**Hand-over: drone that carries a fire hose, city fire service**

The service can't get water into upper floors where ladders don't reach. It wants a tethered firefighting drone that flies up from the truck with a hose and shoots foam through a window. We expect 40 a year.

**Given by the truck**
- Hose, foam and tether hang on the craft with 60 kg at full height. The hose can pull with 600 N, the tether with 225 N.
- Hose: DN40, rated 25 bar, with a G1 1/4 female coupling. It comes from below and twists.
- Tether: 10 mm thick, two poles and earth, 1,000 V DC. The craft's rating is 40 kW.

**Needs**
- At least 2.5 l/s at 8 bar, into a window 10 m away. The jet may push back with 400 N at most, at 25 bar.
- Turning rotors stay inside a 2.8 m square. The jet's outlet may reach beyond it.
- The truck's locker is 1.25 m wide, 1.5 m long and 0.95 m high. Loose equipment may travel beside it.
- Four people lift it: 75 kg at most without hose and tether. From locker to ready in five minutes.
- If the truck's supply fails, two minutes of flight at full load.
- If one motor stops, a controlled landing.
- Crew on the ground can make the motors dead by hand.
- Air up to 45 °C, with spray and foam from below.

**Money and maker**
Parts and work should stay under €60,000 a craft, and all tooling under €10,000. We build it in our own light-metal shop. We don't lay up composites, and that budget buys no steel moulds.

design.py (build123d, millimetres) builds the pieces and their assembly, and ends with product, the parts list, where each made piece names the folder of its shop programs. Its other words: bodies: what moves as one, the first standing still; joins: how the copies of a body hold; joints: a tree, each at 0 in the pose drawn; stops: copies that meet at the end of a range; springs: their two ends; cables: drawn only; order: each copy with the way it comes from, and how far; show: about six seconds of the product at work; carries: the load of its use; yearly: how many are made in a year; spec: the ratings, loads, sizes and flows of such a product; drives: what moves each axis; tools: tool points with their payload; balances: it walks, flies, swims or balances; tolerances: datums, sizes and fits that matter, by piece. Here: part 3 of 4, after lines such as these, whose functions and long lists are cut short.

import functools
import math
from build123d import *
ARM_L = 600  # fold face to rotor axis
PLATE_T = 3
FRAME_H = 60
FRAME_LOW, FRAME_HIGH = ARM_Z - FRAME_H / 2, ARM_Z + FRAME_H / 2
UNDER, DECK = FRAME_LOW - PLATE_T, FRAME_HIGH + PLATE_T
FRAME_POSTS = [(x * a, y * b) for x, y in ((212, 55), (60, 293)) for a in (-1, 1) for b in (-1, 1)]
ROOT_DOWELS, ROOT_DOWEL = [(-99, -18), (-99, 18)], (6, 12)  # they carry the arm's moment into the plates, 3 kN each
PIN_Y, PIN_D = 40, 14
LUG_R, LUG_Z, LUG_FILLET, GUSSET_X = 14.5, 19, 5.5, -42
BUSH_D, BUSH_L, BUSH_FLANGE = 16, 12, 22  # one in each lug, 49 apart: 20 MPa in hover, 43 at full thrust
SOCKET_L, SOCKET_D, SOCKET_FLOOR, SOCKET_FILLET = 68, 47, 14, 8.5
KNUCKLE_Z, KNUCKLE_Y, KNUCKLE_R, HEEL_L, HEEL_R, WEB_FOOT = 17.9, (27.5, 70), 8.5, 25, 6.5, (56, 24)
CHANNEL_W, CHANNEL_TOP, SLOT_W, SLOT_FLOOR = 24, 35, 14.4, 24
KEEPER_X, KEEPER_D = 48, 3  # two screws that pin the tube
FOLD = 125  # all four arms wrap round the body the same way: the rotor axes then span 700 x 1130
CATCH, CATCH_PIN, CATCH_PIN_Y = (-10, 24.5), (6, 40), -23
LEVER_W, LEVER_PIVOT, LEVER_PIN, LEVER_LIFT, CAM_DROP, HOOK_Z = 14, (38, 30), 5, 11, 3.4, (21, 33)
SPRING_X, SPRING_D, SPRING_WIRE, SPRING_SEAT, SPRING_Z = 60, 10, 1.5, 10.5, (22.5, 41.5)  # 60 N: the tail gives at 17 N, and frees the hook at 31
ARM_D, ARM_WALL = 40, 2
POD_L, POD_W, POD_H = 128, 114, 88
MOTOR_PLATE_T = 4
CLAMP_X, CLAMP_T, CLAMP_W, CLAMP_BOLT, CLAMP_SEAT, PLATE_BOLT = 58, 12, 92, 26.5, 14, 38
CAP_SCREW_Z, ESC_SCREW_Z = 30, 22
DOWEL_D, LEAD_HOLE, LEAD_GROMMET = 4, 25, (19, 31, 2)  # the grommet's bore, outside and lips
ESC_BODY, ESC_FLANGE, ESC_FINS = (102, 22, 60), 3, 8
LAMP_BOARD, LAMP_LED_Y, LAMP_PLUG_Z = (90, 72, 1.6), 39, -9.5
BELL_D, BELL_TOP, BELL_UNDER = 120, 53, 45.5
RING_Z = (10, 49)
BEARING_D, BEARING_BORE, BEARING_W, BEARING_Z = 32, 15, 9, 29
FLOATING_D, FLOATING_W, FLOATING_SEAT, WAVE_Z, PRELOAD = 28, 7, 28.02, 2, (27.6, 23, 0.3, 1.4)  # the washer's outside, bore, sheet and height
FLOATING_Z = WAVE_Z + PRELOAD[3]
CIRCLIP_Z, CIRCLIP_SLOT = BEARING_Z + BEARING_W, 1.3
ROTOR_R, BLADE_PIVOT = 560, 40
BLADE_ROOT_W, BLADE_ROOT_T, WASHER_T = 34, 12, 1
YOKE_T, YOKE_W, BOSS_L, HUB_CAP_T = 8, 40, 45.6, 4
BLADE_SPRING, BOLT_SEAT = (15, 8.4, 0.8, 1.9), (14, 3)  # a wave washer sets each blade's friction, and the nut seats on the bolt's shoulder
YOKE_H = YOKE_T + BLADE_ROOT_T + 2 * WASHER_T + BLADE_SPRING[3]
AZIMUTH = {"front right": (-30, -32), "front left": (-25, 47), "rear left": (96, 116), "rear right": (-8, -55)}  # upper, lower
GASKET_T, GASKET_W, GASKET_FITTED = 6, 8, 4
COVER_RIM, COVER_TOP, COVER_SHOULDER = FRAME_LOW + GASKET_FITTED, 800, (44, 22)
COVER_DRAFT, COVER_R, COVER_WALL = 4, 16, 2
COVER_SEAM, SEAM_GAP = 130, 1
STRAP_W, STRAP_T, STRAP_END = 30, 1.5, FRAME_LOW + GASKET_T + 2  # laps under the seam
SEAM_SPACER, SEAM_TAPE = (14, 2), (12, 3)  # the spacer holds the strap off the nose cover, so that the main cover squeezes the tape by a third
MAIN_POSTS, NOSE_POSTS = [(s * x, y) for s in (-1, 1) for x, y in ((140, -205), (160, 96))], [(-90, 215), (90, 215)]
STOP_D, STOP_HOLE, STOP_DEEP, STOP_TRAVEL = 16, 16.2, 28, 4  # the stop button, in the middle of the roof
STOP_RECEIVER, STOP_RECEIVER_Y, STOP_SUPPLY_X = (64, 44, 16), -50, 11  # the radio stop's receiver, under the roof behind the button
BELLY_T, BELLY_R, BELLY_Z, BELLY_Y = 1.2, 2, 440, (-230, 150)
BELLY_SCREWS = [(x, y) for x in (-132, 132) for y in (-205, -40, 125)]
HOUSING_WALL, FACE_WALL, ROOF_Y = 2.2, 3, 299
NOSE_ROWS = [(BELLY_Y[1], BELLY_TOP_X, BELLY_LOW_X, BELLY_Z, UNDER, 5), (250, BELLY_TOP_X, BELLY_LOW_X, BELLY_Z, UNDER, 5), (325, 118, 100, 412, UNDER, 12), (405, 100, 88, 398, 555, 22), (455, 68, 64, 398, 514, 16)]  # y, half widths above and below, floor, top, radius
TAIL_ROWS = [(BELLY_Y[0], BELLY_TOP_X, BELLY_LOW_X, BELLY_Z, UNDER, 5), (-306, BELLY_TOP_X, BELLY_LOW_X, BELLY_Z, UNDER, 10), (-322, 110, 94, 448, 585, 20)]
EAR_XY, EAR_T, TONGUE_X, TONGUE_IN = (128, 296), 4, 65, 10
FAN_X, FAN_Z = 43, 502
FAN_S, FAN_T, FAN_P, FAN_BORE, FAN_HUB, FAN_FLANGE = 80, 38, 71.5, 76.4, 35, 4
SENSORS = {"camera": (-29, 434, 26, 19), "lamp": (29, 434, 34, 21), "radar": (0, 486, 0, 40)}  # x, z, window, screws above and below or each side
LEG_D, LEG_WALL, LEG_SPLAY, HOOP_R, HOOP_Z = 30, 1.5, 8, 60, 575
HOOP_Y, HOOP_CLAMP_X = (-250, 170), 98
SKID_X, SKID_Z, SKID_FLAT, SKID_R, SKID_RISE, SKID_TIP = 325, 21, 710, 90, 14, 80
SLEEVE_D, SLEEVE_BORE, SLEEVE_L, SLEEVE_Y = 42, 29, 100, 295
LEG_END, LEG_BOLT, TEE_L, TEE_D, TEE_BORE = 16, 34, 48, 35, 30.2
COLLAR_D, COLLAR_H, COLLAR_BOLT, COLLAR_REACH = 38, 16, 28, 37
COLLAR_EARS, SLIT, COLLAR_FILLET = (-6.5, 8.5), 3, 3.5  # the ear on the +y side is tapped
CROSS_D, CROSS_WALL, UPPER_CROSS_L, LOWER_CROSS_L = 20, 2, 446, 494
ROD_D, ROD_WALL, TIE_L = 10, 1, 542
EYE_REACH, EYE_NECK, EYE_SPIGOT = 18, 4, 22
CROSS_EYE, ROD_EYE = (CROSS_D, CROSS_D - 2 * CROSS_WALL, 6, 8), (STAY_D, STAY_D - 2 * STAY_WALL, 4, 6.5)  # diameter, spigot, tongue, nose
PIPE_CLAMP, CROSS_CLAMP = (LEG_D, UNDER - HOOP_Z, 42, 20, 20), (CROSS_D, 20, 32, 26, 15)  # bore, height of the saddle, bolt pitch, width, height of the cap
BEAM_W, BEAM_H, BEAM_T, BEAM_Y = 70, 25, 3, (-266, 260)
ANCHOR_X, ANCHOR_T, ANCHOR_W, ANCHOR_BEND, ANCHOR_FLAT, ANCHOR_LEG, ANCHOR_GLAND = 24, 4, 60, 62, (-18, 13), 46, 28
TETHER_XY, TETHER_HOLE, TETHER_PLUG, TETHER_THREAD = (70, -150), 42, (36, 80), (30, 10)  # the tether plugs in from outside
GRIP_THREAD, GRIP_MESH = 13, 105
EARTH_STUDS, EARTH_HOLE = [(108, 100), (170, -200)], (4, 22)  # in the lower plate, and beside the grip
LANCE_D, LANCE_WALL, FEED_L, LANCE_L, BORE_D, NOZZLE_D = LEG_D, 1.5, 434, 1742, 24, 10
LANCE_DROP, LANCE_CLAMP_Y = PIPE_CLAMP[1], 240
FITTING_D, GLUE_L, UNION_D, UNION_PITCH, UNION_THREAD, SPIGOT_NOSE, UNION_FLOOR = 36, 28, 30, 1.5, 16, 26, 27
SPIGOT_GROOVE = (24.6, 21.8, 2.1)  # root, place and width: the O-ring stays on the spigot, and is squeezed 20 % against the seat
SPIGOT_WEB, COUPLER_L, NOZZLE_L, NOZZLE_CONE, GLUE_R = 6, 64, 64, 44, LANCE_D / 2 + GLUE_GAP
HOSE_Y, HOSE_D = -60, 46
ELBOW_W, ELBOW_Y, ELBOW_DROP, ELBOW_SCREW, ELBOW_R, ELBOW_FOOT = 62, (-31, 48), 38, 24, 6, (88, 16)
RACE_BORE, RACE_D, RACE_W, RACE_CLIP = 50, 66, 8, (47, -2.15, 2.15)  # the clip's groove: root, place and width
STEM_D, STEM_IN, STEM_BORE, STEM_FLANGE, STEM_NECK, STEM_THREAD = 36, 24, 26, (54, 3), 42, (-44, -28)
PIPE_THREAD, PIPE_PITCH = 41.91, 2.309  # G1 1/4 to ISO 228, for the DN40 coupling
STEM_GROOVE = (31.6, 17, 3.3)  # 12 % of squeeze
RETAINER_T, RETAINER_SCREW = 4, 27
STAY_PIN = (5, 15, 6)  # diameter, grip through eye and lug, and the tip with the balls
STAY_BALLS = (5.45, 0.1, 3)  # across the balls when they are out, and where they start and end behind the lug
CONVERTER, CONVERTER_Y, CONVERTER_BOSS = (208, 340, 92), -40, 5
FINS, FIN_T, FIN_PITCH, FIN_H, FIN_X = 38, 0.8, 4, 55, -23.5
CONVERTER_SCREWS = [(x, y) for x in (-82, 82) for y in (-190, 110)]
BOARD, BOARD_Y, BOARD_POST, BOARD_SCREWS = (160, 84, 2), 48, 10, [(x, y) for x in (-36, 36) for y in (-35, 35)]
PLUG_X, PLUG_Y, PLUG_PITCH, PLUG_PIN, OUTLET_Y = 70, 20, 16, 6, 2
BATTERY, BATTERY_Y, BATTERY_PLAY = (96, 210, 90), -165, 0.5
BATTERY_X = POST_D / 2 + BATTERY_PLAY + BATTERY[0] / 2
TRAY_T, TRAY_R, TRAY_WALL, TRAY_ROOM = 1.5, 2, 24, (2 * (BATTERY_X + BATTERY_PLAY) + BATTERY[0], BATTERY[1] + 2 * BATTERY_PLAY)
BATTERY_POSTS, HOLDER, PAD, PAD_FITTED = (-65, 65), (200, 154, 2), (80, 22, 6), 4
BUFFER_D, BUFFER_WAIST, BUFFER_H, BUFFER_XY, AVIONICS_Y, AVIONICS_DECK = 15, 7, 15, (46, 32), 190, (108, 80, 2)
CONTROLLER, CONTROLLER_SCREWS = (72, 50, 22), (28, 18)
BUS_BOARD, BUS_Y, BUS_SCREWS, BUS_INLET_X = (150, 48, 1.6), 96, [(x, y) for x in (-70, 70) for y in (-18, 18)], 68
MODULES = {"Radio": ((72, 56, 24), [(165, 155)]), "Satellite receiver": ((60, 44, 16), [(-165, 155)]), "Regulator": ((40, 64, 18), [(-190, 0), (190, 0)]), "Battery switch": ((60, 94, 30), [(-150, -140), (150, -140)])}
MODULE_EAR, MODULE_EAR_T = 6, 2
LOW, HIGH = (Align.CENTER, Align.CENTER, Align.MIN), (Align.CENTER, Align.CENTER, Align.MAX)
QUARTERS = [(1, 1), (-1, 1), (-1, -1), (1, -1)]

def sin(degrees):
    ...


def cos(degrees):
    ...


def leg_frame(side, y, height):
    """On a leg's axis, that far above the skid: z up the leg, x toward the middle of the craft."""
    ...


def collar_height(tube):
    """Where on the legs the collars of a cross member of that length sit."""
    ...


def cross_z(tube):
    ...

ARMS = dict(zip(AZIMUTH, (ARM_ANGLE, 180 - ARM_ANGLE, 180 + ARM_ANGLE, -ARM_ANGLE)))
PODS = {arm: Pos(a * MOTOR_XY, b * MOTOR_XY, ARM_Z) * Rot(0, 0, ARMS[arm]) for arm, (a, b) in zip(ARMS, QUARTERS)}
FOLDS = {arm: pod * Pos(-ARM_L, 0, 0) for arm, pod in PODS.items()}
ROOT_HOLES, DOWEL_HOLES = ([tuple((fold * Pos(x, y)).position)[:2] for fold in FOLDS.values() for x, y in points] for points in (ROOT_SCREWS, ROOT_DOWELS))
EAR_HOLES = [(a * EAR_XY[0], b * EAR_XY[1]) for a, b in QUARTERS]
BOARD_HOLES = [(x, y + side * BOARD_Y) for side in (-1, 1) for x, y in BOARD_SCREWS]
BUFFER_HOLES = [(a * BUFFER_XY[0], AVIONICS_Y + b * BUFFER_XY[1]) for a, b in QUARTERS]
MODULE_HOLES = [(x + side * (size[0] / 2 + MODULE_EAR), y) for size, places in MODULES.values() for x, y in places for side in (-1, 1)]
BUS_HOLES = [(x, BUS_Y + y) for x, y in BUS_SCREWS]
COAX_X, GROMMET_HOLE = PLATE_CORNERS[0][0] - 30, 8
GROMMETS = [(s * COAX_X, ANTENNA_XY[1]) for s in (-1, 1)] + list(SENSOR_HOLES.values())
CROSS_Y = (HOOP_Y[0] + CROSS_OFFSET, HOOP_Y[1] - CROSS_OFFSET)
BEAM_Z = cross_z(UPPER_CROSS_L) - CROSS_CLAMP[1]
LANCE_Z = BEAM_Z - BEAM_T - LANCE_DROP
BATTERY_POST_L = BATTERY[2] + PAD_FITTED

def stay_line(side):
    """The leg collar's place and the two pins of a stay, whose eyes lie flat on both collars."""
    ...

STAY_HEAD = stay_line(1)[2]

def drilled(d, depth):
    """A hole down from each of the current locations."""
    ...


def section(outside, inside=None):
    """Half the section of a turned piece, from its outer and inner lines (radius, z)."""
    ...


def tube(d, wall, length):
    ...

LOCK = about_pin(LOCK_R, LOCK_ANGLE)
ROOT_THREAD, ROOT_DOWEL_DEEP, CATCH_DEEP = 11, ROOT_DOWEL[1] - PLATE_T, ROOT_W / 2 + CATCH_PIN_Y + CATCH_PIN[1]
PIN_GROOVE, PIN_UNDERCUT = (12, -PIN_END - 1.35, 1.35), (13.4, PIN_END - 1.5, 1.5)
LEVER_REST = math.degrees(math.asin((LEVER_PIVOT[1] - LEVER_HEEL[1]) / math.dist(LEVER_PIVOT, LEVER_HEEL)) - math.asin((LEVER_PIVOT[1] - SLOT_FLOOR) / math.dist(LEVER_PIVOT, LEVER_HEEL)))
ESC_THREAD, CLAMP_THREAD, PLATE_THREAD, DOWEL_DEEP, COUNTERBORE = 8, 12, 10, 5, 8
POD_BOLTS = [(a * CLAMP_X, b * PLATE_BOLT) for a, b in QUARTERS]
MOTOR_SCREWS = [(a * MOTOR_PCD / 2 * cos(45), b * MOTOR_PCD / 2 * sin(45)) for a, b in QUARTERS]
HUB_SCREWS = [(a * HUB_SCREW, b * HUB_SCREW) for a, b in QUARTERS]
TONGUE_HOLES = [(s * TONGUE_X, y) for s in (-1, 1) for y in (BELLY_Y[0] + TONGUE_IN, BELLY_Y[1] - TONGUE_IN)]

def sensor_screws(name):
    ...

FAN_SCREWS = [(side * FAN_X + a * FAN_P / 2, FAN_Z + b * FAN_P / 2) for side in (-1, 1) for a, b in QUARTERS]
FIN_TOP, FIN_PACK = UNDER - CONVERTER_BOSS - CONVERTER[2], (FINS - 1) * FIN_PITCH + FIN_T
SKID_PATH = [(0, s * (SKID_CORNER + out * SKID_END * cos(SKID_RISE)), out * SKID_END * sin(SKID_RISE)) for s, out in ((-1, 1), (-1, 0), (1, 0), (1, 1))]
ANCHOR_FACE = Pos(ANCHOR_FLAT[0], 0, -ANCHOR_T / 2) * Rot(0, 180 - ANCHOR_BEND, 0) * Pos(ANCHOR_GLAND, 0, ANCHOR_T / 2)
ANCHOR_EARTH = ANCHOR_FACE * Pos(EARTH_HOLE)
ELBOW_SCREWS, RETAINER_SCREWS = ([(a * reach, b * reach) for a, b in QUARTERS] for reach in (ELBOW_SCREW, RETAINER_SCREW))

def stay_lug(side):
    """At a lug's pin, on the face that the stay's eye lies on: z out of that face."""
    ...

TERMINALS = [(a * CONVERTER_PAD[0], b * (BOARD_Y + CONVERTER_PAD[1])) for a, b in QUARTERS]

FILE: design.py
def make_fan_frame():
    with BuildPart() as frame:
        with BuildSketch(Plane.XY, Plane.XY.offset(FAN_T - FAN_FLANGE)):
            RectangleRounded(FAN_S, FAN_S, 3.6)
        extrude(amount=FAN_FLANGE)
        Cylinder(FAN_S / 2 - 0.2, FAN_T, align=LOW)
        Cylinder(FAN_BORE / 2, FAN_T, align=LOW, mode=Mode.SUBTRACT)
        Cylinder(FAN_HUB / 2, 3, align=LOW)
        with PolarLocations(0, 2, 0, 180):
            Box(FAN_BORE + 1, 4.2, 3, align=LOW)
        with Locations(*[(a * FAN_P / 2, b * FAN_P / 2, FAN_T) for a, b in QUARTERS]):
            Cylinder(3.8, FAN_T, align=HIGH)  # closed corners, which bear the screws' pull
            drilled(4.3, FAN_T)
    return frame.part


def make_fan_rotor():
    low, high, tip = 3.4, FAN_T - 0.5, FAN_BORE / 2 - 1
    with BuildPart() as vane:
        for r, lean in ((FAN_HUB / 2 - 5, 62), (tip + 2, 50)):
            with BuildSketch(Plane((r, 0, (low + high) / 2), (0, cos(lean), sin(lean)), (1, 0, 0))):
                Rectangle((FAN_T - 8) / sin(lean), 1.2)
        loft()
        Cylinder(tip, high, align=LOW, mode=Mode.INTERSECT)
    with BuildPart() as rotor:
        with Locations((0, 0, low)):
            Cylinder(FAN_HUB / 2, high - low, align=LOW)
        with PolarLocations(0, 7):
            add(vane.part)
    return rotor.part


COUPLING_L, HOSE_END_L = 42, 78


def make_coupling_half():
    """DN40 quick coupling: the half that screws on the swivel, from z = 0 down."""
    with BuildPart() as half:
        revolve(section([(33, -COUPLING_L), (34, 1 - COUPLING_L), (34, -24), (27, -18), (27, -1), (26, 0)], [(17, -COUPLING_L), (17, -16), (PIPE_THREAD / 2, -16), (PIPE_THREAD / 2, 0)]), Axis.Z)
        with Locations((0, 0, -32)):
            with PolarLocations(37, 2):
                Box(14, 12, 18)  # locking lugs
    return half.part


def make_hose_end():
    """The half that is bound into the hose."""
    with BuildPart() as half:
        revolve(section([(24, -HOSE_END_L), (25, 1 - HOSE_END_L), (25, -26), (34, -18), (34, -1), (33, 0)], [(17, -HOSE_END_L), (17, 0)]), Axis.Z)
        with Locations((0, 0, -9)):
            with PolarLocations(37, 2, 90):
                Box(14, 12, 16)
    return half.part


# ---------------------------------------------------------------- standard parts

def cap_screw(m, length):
    d, key = {3: (5.5, 2.5), 4: (7, 3), 5: (8.5, 4), 6: (10, 5), 8: (13, 6)}[m]
    with BuildPart() as screw:
        revolve(section([(m / 2 - 0.1 * m, -length), (m / 2, 0.1 * m - length), (m / 2, 0), (d / 2, 0), (d / 2, 0.9 * m), (d / 2 - 0.08 * m, m)]), Axis.Z)
        with BuildSketch(Plane.XY.offset(m)):
            RegularPolygon(key / 2, 6, major_radius=False)
        extrude(amount=-0.55 * m, mode=Mode.SUBTRACT)
    return screw.part


def button_screw(m, length, head=None):
    d, height, key = head or {3: (5.7, 1.65, 2), 4: (7.6, 2.2, 2.5), 5: (9.5, 2.75, 3), 6: (10.5, 3.3, 4), 8: (14, 4.4, 5)}[m]
    with BuildPart() as screw:
        with BuildSketch(Plane.XZ):
            with BuildLine():
                Polyline((0.7 * key, height), (0, height), (0, -length), (0.4 * m, -length), (m / 2, 0.1 * m - length), (m / 2, 0), (d / 2, 0), (d / 2, 0.15 * height))
                RadiusArc((d / 2, 0.15 * height), (0.7 * key, height), -0.55 * d)
            make_face()
        revolve(axis=Axis.Z)
        with BuildSketch(Plane.XY.offset(height)):
            RegularPolygon(key / 2, 6, major_radius=False)
        extrude(amount=-0.6 * height, mode=Mode.SUBTRACT)
    return screw.part


def tapping_screw(d, length):
    with BuildPart() as screw:
        revolve(section([(0.1 * d, -length), (d / 2, 0.8 * d - length), (d / 2, 0), (0.95 * d, 0), (0.95 * d, 0.48 * d), (0.62 * d, 0.83 * d)]), Axis.Z)
        with Locations((0, 0, 0.83 * d)):
            with PolarLocations(0, 2, 0, 180):
                Box(d, 0.2 * d, 0.85 * d, mode=Mode.SUBTRACT)
    return screw.part


BOLT_D = 8  # shoulder diameter, h8
BOLT_L = 25  # shoulder length, +0.25 / 0
BOLT_M = 6  # thread, major diameter
BOLT_PITCH = 1  # thread pitch
BOLT_B = 11  # thread length below the shoulder, neck included
BOLT_NECK = 4.58  # neck diameter between thread and shoulder
BOLT_NECKW = 2.6  # neck length, without thread
BOLT_RELIEF = 2  # grinding relief under the head, where the shoulder doesn't guide
BOLT_HEAD = 13  # head diameter
BOLT_K = 5.5  # head height
BOLT_HEX = 4  # hexagon socket, across flats
BOLT_SOCKET = 3.3  # socket depth


def make_bolt_screw():
    down = (Align.CENTER, Align.CENTER, Align.MAX)
    with BuildPart() as screw:
        with Locations((0, 0, BOLT_L + BOLT_K)):
            Cylinder(BOLT_HEAD / 2, BOLT_K, align=down)
        chamfer(screw.edges().group_by(Axis.Z)[-1], 0.04 * BOLT_HEAD)
        with BuildSketch(Plane.XY.offset(BOLT_L + BOLT_K)):
            RegularPolygon(BOLT_HEX / 2, 6, major_radius=False)
        extrude(amount=-BOLT_SOCKET, mode=Mode.SUBTRACT)
        with Locations((0, 0, BOLT_L)):
            Cylinder(0.47 * BOLT_D, BOLT_RELIEF, align=down)
        with Locations((0, 0, BOLT_L - BOLT_RELIEF)):
            Cylinder(BOLT_D / 2, BOLT_L - BOLT_RELIEF, align=down)  # the ground shoulder
        chamfer(screw.edges().group_by(Axis.Z)[0], 0.03 * BOLT_D)
        Cylinder(BOLT_NECK / 2, BOLT_NECKW, align=down)
        with Locations((0, 0, -BOLT_NECKW)):
            Cylinder(BOLT_M / 2, BOLT_B - BOLT_NECKW, align=down)  # the thread, at its major diameter
        chamfer(screw.edges().group_by(Axis.Z)[0], 0.6 * BOLT_PITCH)
    return screw.part


STANDOFF_M = 3  # thread, major diameter
STANDOFF_L = 10  # length
STANDOFF_AF = 5.5  # width across flats
STANDOFF_DEPTH = 5.0  # thread depth from each end; half of L where it runs right through


def make_standoff_standoff():
    up = (Align.CENTER, Align.CENTER, Align.MIN)
    with BuildPart() as standoff:
        Cylinder(0.59 * STANDOFF_AF, STANDOFF_L, align=up)
        chamfer(standoff.edges().filter_by(GeomType.CIRCLE), 0.08 * STANDOFF_AF)  # turned ends, which cut the hexagon's corners
        with BuildSketch():
            RegularPolygon(STANDOFF_AF / 2, 6, major_radius=False, rotation=30)
        extrude(amount=STANDOFF_L, mode=Mode.INTERSECT)
        with Locations((0, 0, 0), (0, 0, STANDOFF_L - STANDOFF_DEPTH)):
            Cylinder(STANDOFF_M / 2, STANDOFF_DEPTH, align=up, mode=Mode.SUBTRACT)  # threads, at their major diameter
    return standoff.part


def nut(m, flats, height, collar=0):
    with BuildPart() as piece:
        with BuildSketch():
            RegularPolygon(flats / 2, 6, major_radius=False)
        extrude(amount=height)
        if collar:
            Cylinder(0.47 * flats, collar, align=LOW)
        Cylinder(m / 2, 3 * height + collar, mode=Mode.SUBTRACT)
    return piece.part


def dowel(d, length):
    with BuildPart() as pin:
        Cylinder(d / 2, length, align=LOW)
        chamfer(pin.edges().filter_by(GeomType.CIRCLE), d / 10)
    return pin.part


def o_ring(bore, cord):
    with BuildPart() as ring:
        Torus((bore + cord) / 2, cord / 2)
    return ring.part


BALL_PATH, BALL_D = (FLOATING_D + BEARING_BORE) / 4, 3.5

def make_floating_outer_ring():
    """With its seals, and its balls as one bead."""
    with BuildPart() as ring:
        add(tube(FLOATING_D, 4.1, FLOATING_W))
        with Locations((0, 0, FLOATING_W / 2)):
            Torus(BALL_PATH, BALL_D / 2)
    return ring.part


def make_floating_inner_ring():
    with BuildPart() as ring:
        add(tube(19.2, 2.1, FLOATING_W))
        with Locations((0, 0, FLOATING_W / 2)):
            Torus(BALL_PATH, BALL_D / 2 + 0.05, mode=Mode.SUBTRACT)
    return ring.part


CIRCLIP_T = 1.2  # ring thickness
CIRCLIP_LUG = 5.4  # height of the lugs, across the ring
CIRCLIP_B = 3.2  # ring's width opposite the gap
CIRCLIP_HOLE = 2.5  # plier holes
CIRCLIP_GROOVE = 33.7  # groove diameter
CIRCLIP_GAP = 6.6  # gap between the lugs, fitted


def make_circlip_ring():
    outer = CIRCLIP_GROOVE / 2  # it presses on the groove's floor
    reach, across = outer - CIRCLIP_LUG + CIRCLIP_HOLE, CIRCLIP_GAP / 2 + CIRCLIP_HOLE  # a plier hole from the middle of the ring, and of the gap
    turn = math.asin(across / reach)
    with BuildPart() as ring:
        with BuildSketch() as flat:
            Circle(outer + CIRCLIP_B)
            with Locations((0, -0.2 * CIRCLIP_B)):
                Circle(outer - 0.8 * CIRCLIP_B, mode=Mode.SUBTRACT)  # off centre: the ring thins towards its lugs
            with Locations(Location((0, 0, 0), (0, 0, math.degrees(turn)))):
                with Locations((-CIRCLIP_GAP / 4, -outer)):
                    Rectangle(2 * CIRCLIP_HOLE + CIRCLIP_GAP / 2, 2 * CIRCLIP_LUG)
            mirror(about=Plane.YZ)
            Circle(outer, mode=Mode.INTERSECT)
            Rectangle(CIRCLIP_GAP, 2 * outer, align=(Align.CENTER, Align.MAX), mode=Mode.SUBTRACT)
            fillet(flat.vertices(), 0.2 * CIRCLIP_B)
            with Locations(*[(side * across, -reach * math.cos(turn)) for side in (-1, 1)]):
                Circle(CIRCLIP_HOLE / 2, mode=Mode.SUBTRACT)  # for the pliers
        extrude(amount=CIRCLIP_T)
    return ring.part


def toothed_washer(bore, outside, thickness):
    """Pressed flat."""
    with BuildPart() as washer:
        add(tube(outside, (outside - bore) / 2, thickness))
        with PolarLocations(outside / 2, 10):
            Box(0.45 * (outside - bore), 0.06 * outside, 3 * thickness, mode=Mode.SUBTRACT)
    return washer.part


def make_race_clip():
    with BuildPart() as clip:
        add(tube(RACE_CLIP[0] + 8, 4, 2))
        Box(RACE_D, 6, 6, align=(Align.MIN, Align.CENTER, Align.CENTER), mode=Mode.SUBTRACT)
    return clip.part


def make_e_clip():
    with BuildPart() as clip:
        with BuildSketch():
            Circle(11.5)
            Circle(PIN_GROOVE[0] / 2, mode=Mode.SUBTRACT)
            Polygon((0, -5), (13, -5.2), (13, 5.2), (0, 5), align=None, mode=Mode.SUBTRACT)
        extrude(amount=1.3)
    return clip.part


def make_bush():
    with BuildPart() as bush:
        revolve(section([(BUSH_D / 2 - 0.2, 1 - BUSH_L), (BUSH_D / 2, 1.6 - BUSH_L), (BUSH_D / 2, 0), (BUSH_FLANGE / 2, 0), (BUSH_FLANGE / 2, 1)], [(PIN_D / 2, 1 - BUSH_L), (PIN_D / 2, 0.3), (PIN_D / 2 + 0.7, 1)]), Axis.Z)
    return bush.part


PLUNGER_D, PLUNGER_THREAD, PLUNGER_AF, PLUNGER_HEX = 10, 17, 13, 6  # M10 x 1
PLUNGER_PIN, PLUNGER_TRAVEL, PLUNGER_KNOB = 5, 5, (21, 20)


def make_plunger_body():
    with BuildPart() as body:
        Cylinder(PLUNGER_D / 2, PLUNGER_THREAD, align=HIGH)
        chamfer(body.edges().group_by(Axis.Z)[0], 0.6)
        with BuildSketch():
            RegularPolygon(PLUNGER_AF / 2, 6, major_radius=False)
        extrude(amount=PLUNGER_HEX)
        Cylinder(PLUNGER_PIN / 2 + 0.03, 4 * PLUNGER_THREAD, mode=Mode.SUBTRACT)
    return body.part


def make_plunger_pin():
    tip, low, r, height = -PLUNGER_THREAD - PLUNGER_TRAVEL, PLUNGER_HEX + 0.3, PLUNGER_KNOB[0] / 2, PLUNGER_KNOB[1]
    with BuildPart() as pin:
        revolve(section([(PLUNGER_PIN / 2 - 0.4, tip), (PLUNGER_PIN / 2, tip + 0.4), (PLUNGER_PIN / 2, low), (0.62 * r, low), (0.62 * r, low + 0.3 * height), (r, low + 0.55 * height), (r, low + height)]), Axis.Z)
        fillet(pin.edges().sort_by(Axis.Z)[-1], 0.3 * height)
    return pin.part


def make_stay_pin():
    """With its balls out, as one bead that catches behind the lug."""
    d, grip, tip = STAY_PIN
    across, start, end = STAY_BALLS
    with BuildPart() as pin:
        revolve(section([(d / 2 - 0.5, -grip - tip), (d / 2, 0.5 - grip - tip), (d / 2, -grip - end - 0.5), (across / 2, -grip - end), (across / 2, -grip - start), (d / 2, -grip - start), (d / 2, 0), (6, 0), (6, 8), (3, 8), (3, 12)]), Axis.Z)
    return pin.part


def wave_washer(outside, bore, sheet, height):
    """Three waves, at their working height."""
    wave = (height - sheet) / 2
    rim = lambda d: Edge.make_spline([(d / 2 * cos(a), d / 2 * sin(a), wave + wave * cos(3 * a)) for a in range(0, 360, 10)], periodic=True)
    with BuildPart() as washer:
        extrude(Face.make_surface_from_curves(rim(bore), rim(outside)), amount=sheet, dir=(0, 0, 1))
    return washer.part


def make_lead_grommet():
    """As it sits in the arm tube's wall: the tube runs along x, and the hole faces +z."""
    bore, outside, lip = LEAD_GROMMET
    with BuildPart() as grommet:
        add(tube(ARM_D + 2 * lip, ARM_WALL + 2 * lip, outside + 2).moved(Pos(-outside / 2 - 1, 0, 0) * Rot(0, 90, 0)))
        Cylinder(outside / 2, ARM_D, align=LOW, mode=Mode.INTERSECT)
        add(tube(ARM_D, ARM_WALL, outside + 2).moved(Pos(-outside / 2 - 1, 0, 0) * Rot(0, 90, 0)) - Cylinder(LEAD_HOLE / 2, 2 * ARM_D, mode=Mode.PRIVATE), mode=Mode.SUBTRACT)
        Cylinder(bore / 2, 2 * ARM_D, mode=Mode.SUBTRACT)
    return grommet.part


def make_grommet():
    with BuildPart() as grommet:
        r, top = GROMMET_HOLE / 2, PLATE_T + 1.5
        revolve(section([(r + 1, -1.5), (r + 2, -0.5), (r + 2, 0), (r, 0), (r, PLATE_T), (r + 2, PLATE_T), (r + 2, top - 1), (r + 1, top)], [(2, -1.5), (2, top)]), Axis.Z)
    return grommet.part


def make_gland():
    with BuildPart() as gland:
        revolve(section([(8, -8), (8, 0), (7.6, 0.5), (7.6, 5.5), (10.6, 5.5), (10.6, 19), (7.6, 25)]), Axis.Z)
        with BuildSketch():
            RegularPolygon(9.5, 6, major_radius=False)
        extrude(amount=3.5)
        Cylinder(5, 60, mode=Mode.SUBTRACT)
    return gland.part


def make_tether_grip():
    """A gland with a woven sleeve that tightens on the tether as it is pulled."""
    with BuildPart() as grip:
        add(make_gland())
        Cylinder(8, GRIP_THREAD, align=HIGH)
        Cylinder(6, GRIP_MESH, align=LOW)
        Cylinder(5, 3 * GRIP_MESH, mode=Mode.SUBTRACT)
    return grip.part


def make_buffer_plate():
    with BuildPart() as plate:
        Cylinder(BUFFER_D / 2 - 0.3, 1.5, align=LOW)
        Cylinder(3.1, 5, align=LOW)
        Cylinder(2, 4, align=LOW, mode=Mode.SUBTRACT)
    return plate.part


def make_buffer_rubber():
    with BuildPart() as rubber:
        revolve(section([(BUFFER_D / 2, 1.5), (BUFFER_D / 2, 2.5), (BUFFER_WAIST / 2 + 0.5, 4.5), (BUFFER_WAIST / 2, BUFFER_H / 2), (BUFFER_WAIST / 2 + 0.5, BUFFER_H - 4.5), (BUFFER_D / 2, BUFFER_H - 2.5), (BUFFER_D / 2, BUFFER_H - 1.5)]), Axis.Z)
        with Locations((0, 0, 0), (0, 0, BUFFER_H)):
            Cylinder(3.12, 10.04, mode=Mode.SUBTRACT)
    return rubber.part


# ---------------------------------------------------------------- where each copy stands, what holds it, and when it goes in

# Every screw in metal that has no lock nut goes in with medium threadlocker, which is not listed among the joins
PLACES, BODIES, JOINS, JOINTS, STOPS, SPRINGS, DRIVES, CABLES = {}, {"frame": []}, [], [], [], [], [], []
X, Y, Z = Vector(1, 0, 0), Vector(0, 1, 0), Vector(0, 0, 1)
FLIP, Z_TO_X, Z_TO_Y = Rot(180, 0, 0), Rot(0, 90, 0), Rot(-90, 0, 0)
WORLD = Location()


def at(place, x=0, y=0, z=0):
    return (place * Pos(x, y, z)).position


def way(place, direction):
    return at(place, *direction) - at(place)


def copy(piece, place, body="frame"):
    PLACES.setdefault(piece, []).append(place)
    name = f"{piece}-{len(PLACES[piece])}"
    BODIES.setdefault(body, []).append(name)
    return name


def step(names, direction, travel=40):
    return {"put": [names] if isinstance(names, str) else list(names), "from": direction, "travel": travel}


def group(name, first, steps):
    return {"group": name, "steps": [{"put": [first] if isinstance(first, str) else first}, *steps]}


def screwed(piece, places, body="frame"):
    """A step that drives screws, or runs nuts on, each against its place's z."""
    length = float(piece.rpartition("x")[2]) if "x" in piece else 12
    return step([copy(piece, place, body) for place in places], way(places[0], Z), length + 2)


def spots(place, points, z=0, turn=WORLD):
    return [place * Pos(x, y, z) * turn for x, y in points]


def hinge(name, on, moves, place, axis, **more):
    JOINTS.append({"name": name, "type": "hinge", "on": on, "moves": moves, "at": at(place), "axis": axis, **more})


def motor(name, place, arm, azimuth, hand):
    """One outrunner on its plate, and its propeller: the steps that build the first, and those that fit the second."""
    rotor, up = f"{name} rotor", way(place, Z)
    spin = place * Rot(0, 0, azimuth * up.Z)
    base, core, winding = (copy(piece, place, arm) for piece in ("Motor base", "Stator core", "Stator winding"))
    bell, magnets, shaft = (copy(piece, spin, rotor) for piece in ("Motor bell", "Magnet ring", "Motor shaft"))
    ring = copy("Flux ring", spin * Pos(0, 0, RING_Z[0]), rotor)
    locating, floating = ([copy(f"{kind} bearing outer ring", place * Pos(0, 0, z), arm), copy(f"{kind} bearing inner ring", spin * Pos(0, 0, z), rotor)] for kind, z in (("Locating", BEARING_Z), ("Floating", FLOATING_Z)))
    circlip = copy("Bore circlip", place * Pos(0, 0, CIRCLIP_Z), arm)
    JOINS.extend([[circlip, base, "snap"], [core, base, "glue"], [ring, bell, "glue"], [magnets, ring, "glue"], [shaft, bell, "press"], [locating[0], base, "press"]])
    washer = spin * Pos(0, 0, FLOATING_Z) * FLIP
    build = [
        group(rotor, bell, [step(ring, -up, 10), step(magnets, -up, 35), step(shaft, up, 55), step(copy("Bell spacer", spin * Pos(0, 0, CIRCLIP_Z), rotor), -up, 45)]),
        group(f"{name} motor", base, [
            step(copy("Preload washer", place * Pos(0, 0, WAVE_Z), arm), up, 45),
            step(floating, up, 45),
            step(copy("Bearing spacer", spin * Pos(0, 0, FLOATING_Z + FLOATING_W), rotor), up),
            step(locating, up, 20),
            step(circlip, up, 10),
            step([core, winding], up),
            step(f"@{rotor}", up, 50),
            step(copy("Shaft washer", washer, rotor), -up, 10),
            screwed("Button screw M6x16", [washer * Pos(0, 0, 1.6)], rotor),
            step(copy("Motor plate", place * Pos(0, 0, -MOTOR_PLATE_T), arm), -up, 10),
            screwed("Cap screw M5x14", spots(place, MOTOR_SCREWS, -MOTOR_PLATE_T, FLIP), arm)])]
    hub, pivots, shoulder_end = spin * Pos(0, 0, BELL_TOP), [(-BLADE_PIVOT, 0), (BLADE_PIVOT, 0)], BOLT_SEAT[1] + BOLT_L
    yoke, blades, washers = copy("Hub yoke", hub, rotor), [], [[], []]
    for k in (0, 1):
        pivot = hub * Rot(0, 0, 180 * k) * Pos(BLADE_PIVOT, 0, YOKE_T + WASHER_T + BLADE_ROOT_T / 2)
        body = f"{name} blade {k + 1}"
        blades.append(copy("Blade CCW" if hand > 0 else "Blade CW", pivot * (WORLD if up.Z > 0 else FLIP), body))
        for side, z in enumerate((-BLADE_ROOT_T / 2 - WASHER_T, BLADE_ROOT_T / 2)):
            washers[side].append(copy("Blade washer", pivot * Pos(0, 0, z), rotor))
        hinge(body, rotor, body, pivot, Z, range=[-90, 90], holds_by=[washers[1][-1], blades[-1]])
    fit = [group(f"{name} propeller", yoke, [
        step(washers[0], up, 20), step(blades, up, 30), step(washers[1], up, 10),
        step([copy("Blade spring", spot, rotor) for spot in spots(hub, pivots, YOKE_H - BLADE_SPRING[3])], up, 10),
        step(copy("Hub cap", hub * Pos(0, 0, YOKE_H), rotor), up, 10),
        step([copy("Blade bolt", spot, rotor) for spot in spots(hub, pivots, shoulder_end, FLIP)], -up, shoulder_end + BOLT_B + 2),
        step([copy("Washer M6", spot, rotor) for spot in spots(hub, pivots, shoulder_end)], up, 12),
        screwed("Lock nut M6", spots(hub, pivots, shoulder_end + 1.6), rotor)]),
        step(f"@{name} propeller", up, 20),
        screwed("Cap screw M5x35", spots(hub, HUB_SCREWS, YOKE_H + HUB_CAP_T), rotor)]
    hinge(rotor, arm, rotor, place, Z * hand)
    # Direct drive, 0.16 N m per A, 4500 rpm unloaded on 75 V; rated at 21 kPa of shear in the air gap. The controller's current limit sets the peak
    DRIVES.append({"joint": rotor, "by": [core, magnets], "rated": 14.2, "peak": 18, "speed": 4500 * 6, "brake": False})
    return build, fit


HANDS = {(arm, level): a * b * (1 if level == "upper" else -1) for arm, (a, b) in zip(ARMS, QUARTERS) for level in ("upper", "lower")}
# For the fold each hub is turned across its arm, and both blades are swung back along it, a little outward, clear of hoops and antennas
HUB_PARKED, BLADE_PARKED = 108, 87
PARKED, STOWED = {}, {}
for (arm, level), hand in HANDS.items():
    turn = ARMS[arm] + HUB_PARKED - AZIMUTH[arm][level == "lower"]
    PARKED[f"{arm} {level} rotor"] = turn * hand % 360
    STOWED |= {f"{arm} {level} blade 1": BLADE_PARKED, f"{arm} {level} blade 2": -BLADE_PARKED}
UNLOCKED = {f"{arm} {part}": value for arm in ARMS for part, value in (("latch", LEVER_LIFT), ("plunger", PLUNGER_TRAVEL))}
PLUNGER_Z = KNUCKLE_Z + 0.5 + PLUNGER_THREAD


def folding_arm(name, root):
    """The steps that build one arm and pin it to its root, and those that fit its propellers."""
    pod, fold, arm, lever_body = PODS[name], FOLDS[name], f"{name} arm", f"{name} lever"
    out, side = way(pod, X), way(pod, Y)
    ahead = list(ARMS)[(list(ARMS).index(name) + 1) % 4]  # the arms are folded together: each ends where the next one stood
    hinge(f"{name} fold", "frame", arm, fold * Pos(0, PIN_Y, 0), Z, range=[0, FOLD], after={**PARKED, **STOWED, **UNLOCKED, f"{ahead} fold": FOLD / 2})
    fold_joint, steps, propellers = JOINTS[-1], [], []
    for level, turn, azimuth in zip(("upper", "lower"), (WORLD, FLIP), AZIMUTH[name]):
        build, fit = motor(f"{name} {level}", pod * turn * Pos(0, 0, POD_H / 2), arm, azimuth - ARMS[name], HANDS[name, level])
        steps += build
        propellers += fit
    tube_ = copy("Arm tube", fold * Pos(SOCKET_FLOOR, 0, 0), arm)
    upper, lower = ([copy("Pod clamp", pod * Pos(x, 0, 0) * turn, arm) for x in (-CLAMP_X, CLAMP_X)] for turn in (WORLD, FLIP))
    key = copy("Pod dowel", pod * Pos(-CLAMP_X, 0, -ARM_D / 2 - DOWEL_DEEP), arm)
    nose, tail = pod * Pos(POD_L / 2, 0, 0), pod * Rot(0, 0, 180) * Pos(POD_L / 2, 0, 0)
    cap = copy("Pod nose", nose, arm)
    lenses = [copy("Green lens" if "front" in name else "Red lens", nose * turn, arm) for turn in (WORLD, FLIP)]
    socket = copy("Arm socket", fold, arm)
    flanks = [pod * turn * Pos(0, CLAMP_W / 2, 0) * Z_TO_Y for turn in (WORLD, FLIP)]
    cap_screws = lambda end, x: [end * Pos(x + 4, 0, s * CAP_SCREW_Z) * Z_TO_X for s in (-1, 1)]
    steps += [
        group(f"{name} pod nose", cap, [step(lens, out, 25) for lens in lenses]),
        group(f"{name} keyed clamp", lower[0], [step(key, Z, 30)]),
        group(arm, tube_, [
            *[step(copy("Lead grommet", pod * turn * Z_TO_Y, arm), way(pod * turn, Y), 15) for turn in (WORLD, FLIP)],
            step(f"@{name} keyed clamp", -Z), step(lower[1], -Z), step(upper, Z),
            *[screwed("Cap screw M4x25", spots(pod * turn, [(-CLAMP_X, CLAMP_BOLT), (CLAMP_X, CLAMP_BOLT)], CLAMP_SEAT), arm) | {"travel": 55} for turn in (WORLD, FLIP)],
            step(f"@{name} upper motor", Z), step(f"@{name} lower motor", -Z),
            *[screwed("Button screw M5x12", spots(pod * turn, POD_BOLTS, POD_H / 2), arm) for turn in (WORLD, FLIP)],
            *[move for flank in flanks for move in (
                step(copy("Speed controller", flank, arm), way(flank, Z)),
                screwed("Button screw M4x10", spots(flank, [(s * CLAMP_X, s * ESC_SCREW_Z) for s in (-1, 1)], ESC_FLANGE), arm))],
            step(copy("Lamp board", nose * Z_TO_X * Rot(0, 0, 90), arm), out, 10),
            step(f"@{name} pod nose", out, 10),
            screwed("Cap screw M3x12", cap_screws(nose, LAMP_BOARD[2]), arm),
            step(copy("Pod tail", tail, arm), -out, ARM_L),
            screwed("Cap screw M3x12", cap_screws(tail, 0), arm),
            step(socket, -out, 60),
            *[screwed("Button screw M3x5", [fold * Pos(KEEPER_X, 0, 0) * Rot(turn, 0, 0) * Pos(0, 0, SOCKET_D / 2)], arm) for turn in (90, 180)]])]
    pin = copy("Hinge pin", fold * Pos(0, PIN_Y, 0), arm)
    lever, pivot = copy("Latch lever", fold, lever_body), fold * Pos(LEVER_PIVOT[0], 0, LEVER_PIVOT[1])
    spring = copy("Latch spring", fold * Pos(SPRING_X, 0, SPRING_Z[0]), arm)
    lever_pin = copy("Lever pin", pivot * Pos(0, -CHANNEL_W / 2, 0) * Z_TO_Y, arm)
    lock = fold * Pos(LOCK) * Pos(0, 0, PLUNGER_Z)
    plunger = [copy("Plunger body", lock), copy("Plunger pin", lock, f"{name} plunger")]
    steps += [
        step(f"@{arm}", out), step(pin, Z, 70),
        step(copy("Hinge clip", fold * Pos(0, PIN_Y, PIN_GROOVE[1]) * Rot(0, 0, -90), arm), side, 20),
        step(spring, Z, 25), step(lever, Z, 25) | {"turn": {"at": at(pivot), "axis": side, "angle": LEVER_LIFT}}, step(lever_pin, -side, 30),
        group(f"{name} lock", plunger, [step(copy("Plunger nut", fold * Pos(LOCK) * Pos(0, 0, FRAME_H / 2)), -Z, 25)]), step(f"@{name} lock", Z, 25)]
    JOINS.extend([[tube_, socket, "glue"], [key, lower[0], "press"], [lever_pin, socket, "press"], [pin, socket, "press"]])
    JOINS.extend([half, tube_, "clamp"] for half in upper + lower)
    JOINS.extend([lens, cap, "glue"] for lens in lenses)
    fold_joint["holds_by"] = [plunger[1], socket]
    hinge(f"{name} latch", arm, lever_body, pivot, side, range=[LEVER_REST, LEVER_LIFT], after={f"{name} plunger": PLUNGER_TRAVEL, **PARKED, **STOWED, f"{name} fold": FOLD / 2})
    JOINTS.append({"name": f"{name} plunger", "type": "slide", "on": "frame", "moves": f"{name} plunger", "at": at(lock), "axis": Z, "range": [0, PLUNGER_TRAVEL], "holds_by": plunger})
    STOPS.extend({"joint": f"{name} fold", "at": angle, "between": [socket, root]} for angle in (0, FOLD))
    STOPS.extend({"joint": f"{name} latch", "at": angle, "between": [lever, other]} for angle, other in ((LEVER_REST, socket), (LEVER_LIFT, tube_)))
    SPRINGS.append({"copy": spring, "from": [arm, at(fold, SPRING_X, 0, SPRING_Z[0])], "to": [lever_body, at(fold, SPRING_X, 0, SPRING_Z[1])]})
    return steps, propellers


def fitted_root(name, root):
    """A root with its bushes, the latch's pin and its dowels pressed in."""
    fold = FOLDS[name]
    bushes = [copy("Hinge bush", fold * Pos(0, PIN_Y, 0) * turn * Pos(0, 0, -LUG_Z)) for turn in (WORLD, FLIP)]  # sold oversize for an H7 bore, and drawn as fitted
    catch = copy("Catch pin", fold * Pos(CATCH[0], CATCH_PIN_Y, CATCH[1]) * Z_TO_Y)
    dowels = [[copy("Root dowel", place) for place in spots(fold * turn, ROOT_DOWELS, FRAME_H / 2 - ROOT_DOWEL_DEEP)] for turn in (WORLD, FLIP)]
    JOINS.extend([piece, root, "press"] for piece in (*bushes, catch, *dowels[0], *dowels[1]))
    return group(f"{name} root", root, [
        *[{"put": [bush], "path": [up * BUSH_L, way(fold, X) * 30]} for bush, up in zip(bushes, (Z, -Z))],
        step(catch, way(fold, -Y), 45), step(dowels[0], Z, 12), step(dowels[1], -Z, 12)])


def split_clamp(kind, size, place, tube_, wall):
    """A clamp round a tube along the place's x, its saddle toward +z on a wall of that thickness: the saddle, its screws, and the steps that shut the cap."""
    saddle, cap = copy(f"{kind} saddle", place), copy(f"{kind} cap", place * FLIP)
    JOINS.extend([half, tube_, "clamp"] for half in (saddle, cap))
    points = [(0, s * size[2] / 2) for s in (-1, 1)]
    return saddle, screwed("Button screw M5x12", spots(place, points, size[1] + wall)), [
        step(cap, way(place, -Z), 20), screwed(f"Cap screw M5x{size[4] + 10}", spots(place, points, -size[4], FLIP))]


def strut(name, piece, eye_piece, a, b, normals):
    """A tube with an eye bonded in each end, between the bolts at a and b."""
    along = (b - a).normalized()
    tube_ = copy(piece, Plane(a + along * EYE_REACH, z_dir=along).location)
    eyes = [copy(eye_piece, Plane(p, x_dir=n.cross(z), z_dir=z).location) for p, z, n in zip((a, b), (-along, along), normals)]
    JOINS.extend([end, tube_, "glue"] for end in eyes)
    return tube_, group(name, tube_, [step(eyes[0], -along, 30), step(eyes[1], along, 30)])


def eye_bolt(collar, tongue):
    """The screw that holds an eye on a leg collar and draws the collar shut."""
    return screwed("Cap screw M5x20", [collar * Pos(COLLAR_BOLT, COLLAR_EARS[0] - tongue, 0) * Rot(90, 0, 0)])


def cross_member(name, piece, length, eye_piece, size, y):
    """A strut between two legs of one hoop, on their inner side: its tube, its collars, the group that builds it, and its screws."""
    inward = 1 if y < 0 else -1
    places = [leg_frame(side, y, collar_height(length)) * (WORLD if side == inward else FLIP) for side in (-1, 1)]
    ends = [at(place, COLLAR_BOLT, COLLAR_EARS[0] - size[2] / 2) for place in places]
    tube_, build = strut(name, piece, eye_piece, *ends, (Y, Y))
    return tube_, [leg_collar(place, y) for place in places], build, [eye_bolt(place, size[2]) for place in places]


def leg_collar(place, y, piece="Leg collar"):
    name = copy(piece, place)
    JOINS.append([name, HOOPS[y], "clamp"])
    return step(name, down_leg(1 if at(place).X > 0 else -1), at(place).Z)


def stay_pin(place, collar):
    """A quick-release pin through a stay's eye and a collar's lug."""
    name = copy("Stay pin", place)
    JOINS.append([name, collar, "snap"])
    return step(name, way(place, Z), sum(STAY_PIN[1:]) + 2)


def down_leg(side):
    return way(leg_frame(side, 0, 0), -Z)


def standoffs(points, top):
    """Spacers on a frame plate, screwed from its other side."""
    return [step([copy("Board standoff", place) for place in spots(WORLD, points, top)], Z, 12), screwed("Button screw M3x8", spots(WORLD, points, top - PLATE_T, FLIP))]


def hung(screw, washer, thickness, points, z):
    """Screws on washers, driven upward into the lower plate."""
    return [step([copy(washer, place) for place in spots(WORLD, points, z, FLIP)], -Z, 5), screwed(screw, spots(WORLD, points, z - thickness, FLIP))]


def earth_stud(place, wall):
    """A screw through a wall, with a toothed washer on bare metal on each side. The leads' eyes are not drawn"""
    back = place * Pos(0, 0, -wall) * FLIP
    return [step(copy("Toothed washer M5", place), way(place, Z), 5), screwed("Button screw M5x14", [place * Pos(0, 0, 0.6)]),
            step(copy("Toothed washer M5", back), way(back, Z), 12), screwed("Lock nut M5", [back * Pos(0, 0, 0.6)])]


def gland(piece, place, wall):
    return [step(copy(piece, place), way(place, Z), 15), step(copy("Gland nut", place * Pos(0, 0, -wall) * FLIP), way(place, -Z), 9)]


# Centre frame, with the distribution boards, the converter and the hoops
ORDER = [{"put": [copy("Lower plate", Pos(0, 0, UNDER))]}]
ROOTS = {arm: copy("Arm root", fold) for arm, fold in FOLDS.items()}
BOARD_TOP = FRAME_LOW + BOARD_POST + BOARD[2]
BOARDS = {"upper": Pos(0, BOARD_Y, FRAME_LOW + BOARD_POST), "lower": Rot(0, 0, 180) * Pos(0, BOARD_Y, FRAME_LOW + BOARD_POST)}
ORDER += [
    *[fitted_root(arm, root) for arm, root in ROOTS.items()], *[step(f"@{arm} root", Z) for arm in ARMS], screwed("Button screw M5x12", spots(WORLD, ROOT_HOLES, UNDER, FLIP)),
    step([copy("Frame post", place) for place in spots(WORLD, FRAME_POSTS, FRAME_LOW)], Z), screwed("Button screw M4x10", spots(WORLD, FRAME_POSTS, UNDER, FLIP)),
    *standoffs(BOARD_HOLES, FRAME_LOW), step([copy("Grommet", place) for place in spots(WORLD, GROMMETS, UNDER)], Z, 10),
    *[move for place in spots(WORLD, EARTH_STUDS, UNDER, FLIP) for move in earth_stud(place, PLATE_T)]]
for level, place in BOARDS.items():
    board = copy("Distribution board", place)
    plugs = [copy("Power plug", place * Pos(a * PLUG_X, b * PLUG_Y, BOARD[2]) * Rot(0, 0, 90 - 90 * a)) for a, b in QUARTERS]
    JOINS.extend([plug, board, "solder"] for plug in plugs)
    ORDER += [group(f"{level} board", board, [step(plugs, Z, 10)]), step(f"@{level} board", Z), screwed("Cap screw M3x6", spots(place, BOARD_SCREWS, BOARD[2]))]
converter, terminal_gasket = copy("Converter", Pos(0, CONVERTER_Y, UNDER)), copy("Terminal gasket", Pos(0, 0, UNDER - GASKET_FITTED))
JOINS.append([terminal_gasket, converter, "glue"])
ORDER += [
    group("converter", converter, [step(terminal_gasket, Z, 25)]), step("@converter", -Z), screwed("Button screw M5x12", spots(WORLD, CONVERTER_SCREWS, FRAME_LOW)),
    step([copy("Washer M8", place) for place in spots(WORLD, TERMINALS, BOARD_TOP)], Z, 5), screwed("Button screw M8x12", spots(WORLD, TERMINALS, BOARD_TOP + 1.6))]
HOOPS = {y: copy("Hoop", Pos(0, y, 0)) for y in HOOP_Y}
for y, hoop in HOOPS.items():
    saddles, screws, caps = zip(*[split_clamp("Pipe", PIPE_CLAMP, Pos(s * HOOP_CLAMP_X, y, HOOP_Z), hoop, PLATE_T) for s in (-1, 1)])
    ORDER += [step(saddles, -Z), *screws, step(hoop, -Z), *caps[0], *caps[1]]

# Top deck, built aside
TRAY_Z, AVIONICS_Z = DECK + TRAY_T, DECK + BUFFER_H
battery_posts = [(0, BATTERY_Y + y) for y in BATTERY_POSTS]
buffers = [[copy("Buffer plate", place), copy("Buffer rubber", place), copy("Buffer plate", place * Pos(0, 0, BUFFER_H) * FLIP)] for place in spots(WORLD, BUFFER_HOLES, DECK)]
ORDER += [
    group("autopilot", copy("Avionics deck", Pos(0, AVIONICS_Y, AVIONICS_Z)), [
        step(copy("Flight controller", Pos(0, AVIONICS_Y, AVIONICS_Z + AVIONICS_DECK[2])), Z),
        screwed("Cap screw M3x6", [Pos(a * CONTROLLER_SCREWS[0], AVIONICS_Y + b * CONTROLLER_SCREWS[1], AVIONICS_Z) * FLIP for a, b in QUARTERS])]),
    group("deck", copy("Upper plate", Pos(0, 0, FRAME_HIGH)), [
        step(copy("Battery tray", Pos(0, BATTERY_Y, DECK)), Z),
        step([copy("Battery post", place) for place in spots(WORLD, battery_posts, TRAY_Z)], Z), screwed("Button screw M5x12", spots(WORLD, battery_posts, FRAME_HIGH, FLIP)),
        step([copy("Cover post", place) for place in spots(WORLD, MAIN_POSTS + NOSE_POSTS, DECK)], Z), screwed("Button screw M4x10", spots(WORLD, MAIN_POSTS + NOSE_POSTS, FRAME_HIGH, FLIP)),
        *[step(buffer, Z) for buffer in buffers], screwed("Button screw M4x6", spots(WORLD, BUFFER_HOLES, FRAME_HIGH, FLIP)),
        step("@autopilot", Z), screwed("Button screw M4x5", spots(WORLD, BUFFER_HOLES, AVIONICS_Z + AVIONICS_DECK[2])),
        step([copy(name, place) for name, (_, points) in MODULES.items() for place in spots(WORLD, points, DECK)], Z),
        screwed("Cap screw M3x6", spots(WORLD, MODULE_HOLES, DECK + MODULE_EAR_T)),
        *standoffs(BUS_HOLES, DECK), step(copy("Bus board", Pos(0, BUS_Y, DECK + BOARD_POST)), Z),
        screwed("Cap screw M3x6", spots(WORLD, BUS_HOLES, DECK + BOARD_POST + BUS_BOARD[2]))]),
    step("@deck", Z), screwed("Button screw M5x12", spots(WORLD, ROOT_HOLES, DECK)), screwed("Button screw M4x10", spots(WORLD, FRAME_POSTS, DECK))]

# Belly, with the sensors in its nose and the fans in its tail: it goes on and comes off with the landing gear and the foam path in place
NOSE_FACE, TAIL_FACE = NOSE_ROWS[-1][0], TAIL_ROWS[-1][0]
nose_steps, tail_steps = [], []
for name, piece in (("camera", "Camera"), ("lamp", "Searchlight"), ("radar", "Radar")):
    nose_steps += [{"put": [copy(piece, Pos(SENSORS[name][0], NOSE_FACE - FACE_WALL, SENSORS[name][1]) * Z_TO_Y)], "path": [[0, -20, 0], [0, -120, 500 - SENSORS[name][1]], [0, -180, 0]]},
                   screwed("Button screw M3x8", [Pos(x, NOSE_FACE, z) * Z_TO_Y for x, z in sensor_screws(name)])]
for side in (-1, 1):
    fan = Pos(side * FAN_X, TAIL_FACE + FACE_WALL, FAN_Z) * Z_TO_Y
    tail_steps.append(step([copy("Fan frame", fan), copy("Fan rotor", fan)], Y, 120))
tail_steps += [step(copy("Air duct", WORLD), Y, 80), screwed("Tapping screw 4.2x50", [Pos(x, TAIL_FACE, z) * Z_TO_Y * FLIP for x, z in FAN_SCREWS])]
BELLY_STEPS = [
    group("nose", copy("Nose housing", WORLD), nose_steps), group("tail", copy("Tail housing", WORLD), tail_steps),
    step("@nose", Y, 200), step("@tail", -Y, 140), *hung("Button screw M3x8", "Washer M3", 0.5, EAR_HOLES, UNDER - EAR_T),
    *[{"put": [copy(piece, WORLD)], "path": [X * side * 15, -Z * 35, X * side * 120]} for piece, side in (("Left panel", -1), ("Right panel", 1))],
    *hung("Button screw M3x5", "Toothed washer M3", 0.4, BELLY_SCREWS, UNDER - BELLY_T),  # the washers bite through the paint, and earth the panels
    screwed("Tapping screw 4.2x9.5", spots(WORLD, TONGUE_HOLES, BELLY_Z, FLIP)), step(copy("Tether plug", Pos(*TETHER_XY, FIN_TOP - FIN_H)), -Z, 20)]

# Load beam with the elbow and the hose swivel, hung between the hoops
ELBOW = Pos(0, HOSE_Y, LANCE_Z)
SWIVEL = ELBOW * Pos(0, 0, -ELBOW_DROP)
COUPLING_Z = STEM_THREAD[1]
elbow, stem, beam = copy("Elbow", ELBOW), copy("Swivel stem", SWIVEL, "swivel"), copy("Load beam", Pos(0, 0, BEAM_Z) * Rot(0, 180, 0))
race, race_clip = [copy("Swivel bearing outer ring", SWIVEL), copy("Swivel bearing inner ring", SWIVEL, "swivel")], copy("Swivel clip", SWIVEL * Pos(0, 0, -2), "swivel")
JOINS.append([race_clip, stem, "snap"])
ORDER.append(group("stem", stem, [step(copy("Swivel O-ring", SWIVEL * Pos(0, 0, STEM_GROOVE[1] + STEM_GROOVE[2] / 2), "swivel"), Z, 20), step(race, -Z, 55), step(race_clip, -Z, 45)]))

beam_steps = [
    step(elbow, -Z), screwed("Button screw M5x12", spots(ELBOW, ELBOW_SCREWS, LANCE_DROP + BEAM_T)), step("@stem", -Z),
    step(copy("Swivel retainer", SWIVEL * Pos(0, 0, -RETAINER_T)), -Z, 50), screwed("Cap screw M5x14", spots(SWIVEL, RETAINER_SCREWS, -RETAINER_T, FLIP))]
beam_bolts = []
for y in HOOP_Y:
    cross, collars, build, bolts = cross_member(f"upper cross {y}", "Upper cross tube", UPPER_CROSS_L, "Cross eye", CROSS_EYE, y)
    seat = Pos(0, CROSS_Y[y > 0], cross_z(UPPER_CROSS_L))
    saddle, screws, cap = split_clamp("Cross", CROSS_CLAMP, seat * FLIP, cross, BEAM_T)
    beam_steps += [step(saddle, Z), screws, step(f"@upper cross {y}", Z), *cap]
    ORDER += [*collars, build]
    beam_bolts += bolts
FEED_START = HOSE_Y + ELBOW_Y[1]
on_lance = lambda y: Pos(0, y, LANCE_Z) * Z_TO_Y
feed = copy("Feed pipe", on_lance(FEED_START + SPIGOT_WEB))
saddle, screws, lance_cap = split_clamp("Pipe", PIPE_CLAMP, Pos(0, LANCE_CLAMP_Y, LANCE_Z) * Rot(0, 0, 90), feed, BEAM_T)
ORDER += [group("beam", beam, [*beam_steps, step(saddle, -Z), screws]), step("@beam", -Z, 420), *beam_bolts]
hinge("hose swivel", "frame", "swivel", SWIVEL, Z)

# Lower cross tube with the tether's anchor
cross, collars, build, bolts = cross_member("lower cross", "Lower cross tube", LOWER_CROSS_L, "Cross eye", CROSS_EYE, HOOP_Y[0])
seat = Pos(ANCHOR_X, CROSS_Y[0], cross_z(LOWER_CROSS_L))
ANCHOR = seat * Pos(0, 0, -CROSS_CLAMP[1])
saddle, screws, cap = split_clamp("Cross", CROSS_CLAMP, seat * FLIP, cross, ANCHOR_T)
ORDER += [
    *collars, group("anchor", saddle, [step(copy("Tether anchor", ANCHOR), -Z), screws, *earth_stud(ANCHOR * ANCHOR_EARTH, ANCHOR_T), *gland("Tether grip", ANCHOR * ANCHOR_FACE, ANCHOR_T)]),
    build, group("anchored cross", "@lower cross", [step("@anchor", -Z), *cap]), step("@anchored cross", Y), *bolts]

# Feed pipe, lance and stays
UNION_Y = FEED_START + FEED_L + 2 * SPIGOT_WEB
TIP_Y = UNION_Y + COUPLER_L - GLUE_L + LANCE_L + SPIGOT_WEB
unions = [on_lance(FEED_START) * FLIP, on_lance(UNION_Y), on_lance(TIP_Y)]
spigots = [copy("Spigot", place) for place in unions]
seals = [copy("Union O-ring", place * Pos(0, 0, SPIGOT_GROOVE[1] + SPIGOT_GROOVE[2] / 2)) for place in unions]
coupler, lance = copy("Lance coupler", unions[1]), copy("Lance", on_lance(UNION_Y + COUPLER_L - GLUE_L))
STAY_COLLAR = Pos(0, STAY_HEAD.Y, LANCE_Z) * Rot(90, 0, 0)
stay_collar, nozzle = copy("Stay collar", STAY_COLLAR), copy("Nozzle", unions[2])
JOINS += [[spigots[0], feed, "glue"], [spigots[1], feed, "glue"], [coupler, lance, "glue"], [spigots[2], lance, "glue"], [stay_collar, lance, "clamp"]]
ORDER += [
    group("feed", feed, [step(spigots[0], -Y), step(spigots[1], Y), step(seals[0], -Y, 10), step(seals[1], Y, 10)]), step("@feed", Y, 30), *lance_cap,
    group("lance", lance, [step(stay_collar, -Y, STAY_HEAD.Y - UNION_Y), step(coupler, -Y), step(spigots[2], Y), step(seals[2], Y, 10), step(nozzle, Y)]), step("@lance", Y, 30),
    screwed("Cap screw M5x14", [STAY_COLLAR * Pos(-COLLAR_EARS[0], COLLAR_BOLT, 0) * Z_TO_X])]
for side in (-1, 1):
    collar, foot, head = stay_line(side)
    collar, lug = collar * (WORLD if side < 0 else FLIP), STAY_COLLAR * stay_lug(side)
    fitted = leg_collar(collar, HOOP_Y[1], "Stay foot")
    ORDER += [fitted, screwed("Cap screw M5x14", [collar * Pos(-COLLAR_BOLT, COLLAR_EARS[0], 0) * Rot(90, 0, 0)]),
              strut(f"stay {side}", "Stay", "Rod eye", foot, head, (way(collar, Y), way(lug, Z)))[1],
              step(f"@stay {side}", (way(lug, Z) - way(collar, Y) + 2 * way(lug, X)).normalized(), 30),
              stay_pin(collar * Pos(COLLAR_BOLT, COLLAR_EARS[0] - ROD_EYE[2], 0) * Rot(90, 0, 0), fitted["put"][0]), stay_pin(lug * Pos(0, 0, ROD_EYE[2]), stay_collar)]

# Tie rod and skids; the tees are TIG-welded on
_, collars, build, bolts = cross_member("tie", "Tie rod", TIE_L, "Rod eye", ROD_EYE, HOOP_Y[1])
ORDER += [*collars, build, step("@tie", -Y), *bolts]
for side in (-1, 1):
    place = Pos(side * SKID_X, sum(HOOP_Y) / 2, SKID_Z)
    skid, tees = copy("Skid", place), [copy("Skid tee", leg_frame(side, y, 0)) for y in HOOP_Y]
    sleeves = [copy("Skid sleeve", place * Pos(0, s * SLEEVE_Y - SLEEVE_L / 2, 0) * Z_TO_Y) for s in (-1, 1)]
    tips = [place * Plane(end, z_dir=Vector(end) - Vector(corner)).location for end, corner in (SKID_PATH[:2], SKID_PATH[:1:-1])]
    plugs = [copy("Skid tip", tip) for tip in tips]
    JOINS += [[tee, skid, "weld"] for tee in tees] + [[sleeve, skid, "press"] for sleeve in sleeves] + [[plug, skid, "glue"] for plug in plugs]
    across = [Pos(at(leg_frame(side, y, LEG_BOLT))) * Z_TO_Y for y in HOOP_Y]
    ORDER += [
        group(f"skid {side}", skid, [step(tees, -down_leg(side)), *[{"put": [sleeve], "along": skid} for sleeve in sleeves], *[step(plug, way(tip, Z), 20) for plug, tip in zip(plugs, tips)]]),
        step(f"@skid {side}", down_leg(side), 50),
        screwed("Button screw M5x45", [p * Pos(0, 0, TEE_D / 2) for p in across]), screwed("Lock nut M5", [p * FLIP * Pos(0, 0, TEE_D / 2) for p in across])]

# Belly, arms, batteries, covers, antennas, propellers and the hose coupling
ORDER += BELLY_STEPS
PROPELLERS = []
for arm, root in ROOTS.items():
    build, fit = folding_arm(arm, root)
    ORDER += build
    PROPELLERS += fit
HOLDER_Z = TRAY_Z + BATTERY_POST_L
holder, pads = copy("Battery holder", Pos(0, BATTERY_Y, HOLDER_Z)), [copy("Battery pad", Pos(a * BATTERY_X, BATTERY_Y + b * BATTERY_POSTS[1], HOLDER_Z - PAD[2])) for a, b in QUARTERS]
gaskets = [copy(piece, Pos(0, 0, FRAME_LOW) * Rot(0, 0, turn)) for piece in ("Side gasket", "End gasket") for turn in (0, 180)]
nose_cover, strap = copy("Nose cover", WORLD), copy("Seam strap", Pos(0, COVER_SEAM, 0))
spacer, tape = copy("Seam spacer", Pos(0, COVER_SEAM + (STRAP_W - SEAM_SPACER[0]) / 2, 0)), copy("Seam tape", Pos(0, COVER_SEAM - (STRAP_W - SEAM_TAPE[0]) / 2, 0))
roof = Pos(0, 0, COVER_TOP)
stop = [copy("Stop button", roof), copy("Stop button head", roof, "stop button")]
receiver = copy("Stop receiver", roof * Pos(0, STOP_RECEIVER_Y, -COVER_WALL) * FLIP)
JOINTS.append({"name": "stop button", "type": "slide", "on": "frame", "moves": "stop button", "at": at(roof), "axis": -Z, "range": [0, STOP_TRAVEL], "holds_by": stop})
JOINS += [[receiver, "Main cover-1", "glue"], [spacer, nose_cover, "glue"], [strap, spacer, "glue"], [tape, strap, "glue"]] + [[pad, holder, "glue"] for pad in pads] + [[gasket, "Lower plate-1", "glue"] for gasket in gaskets]
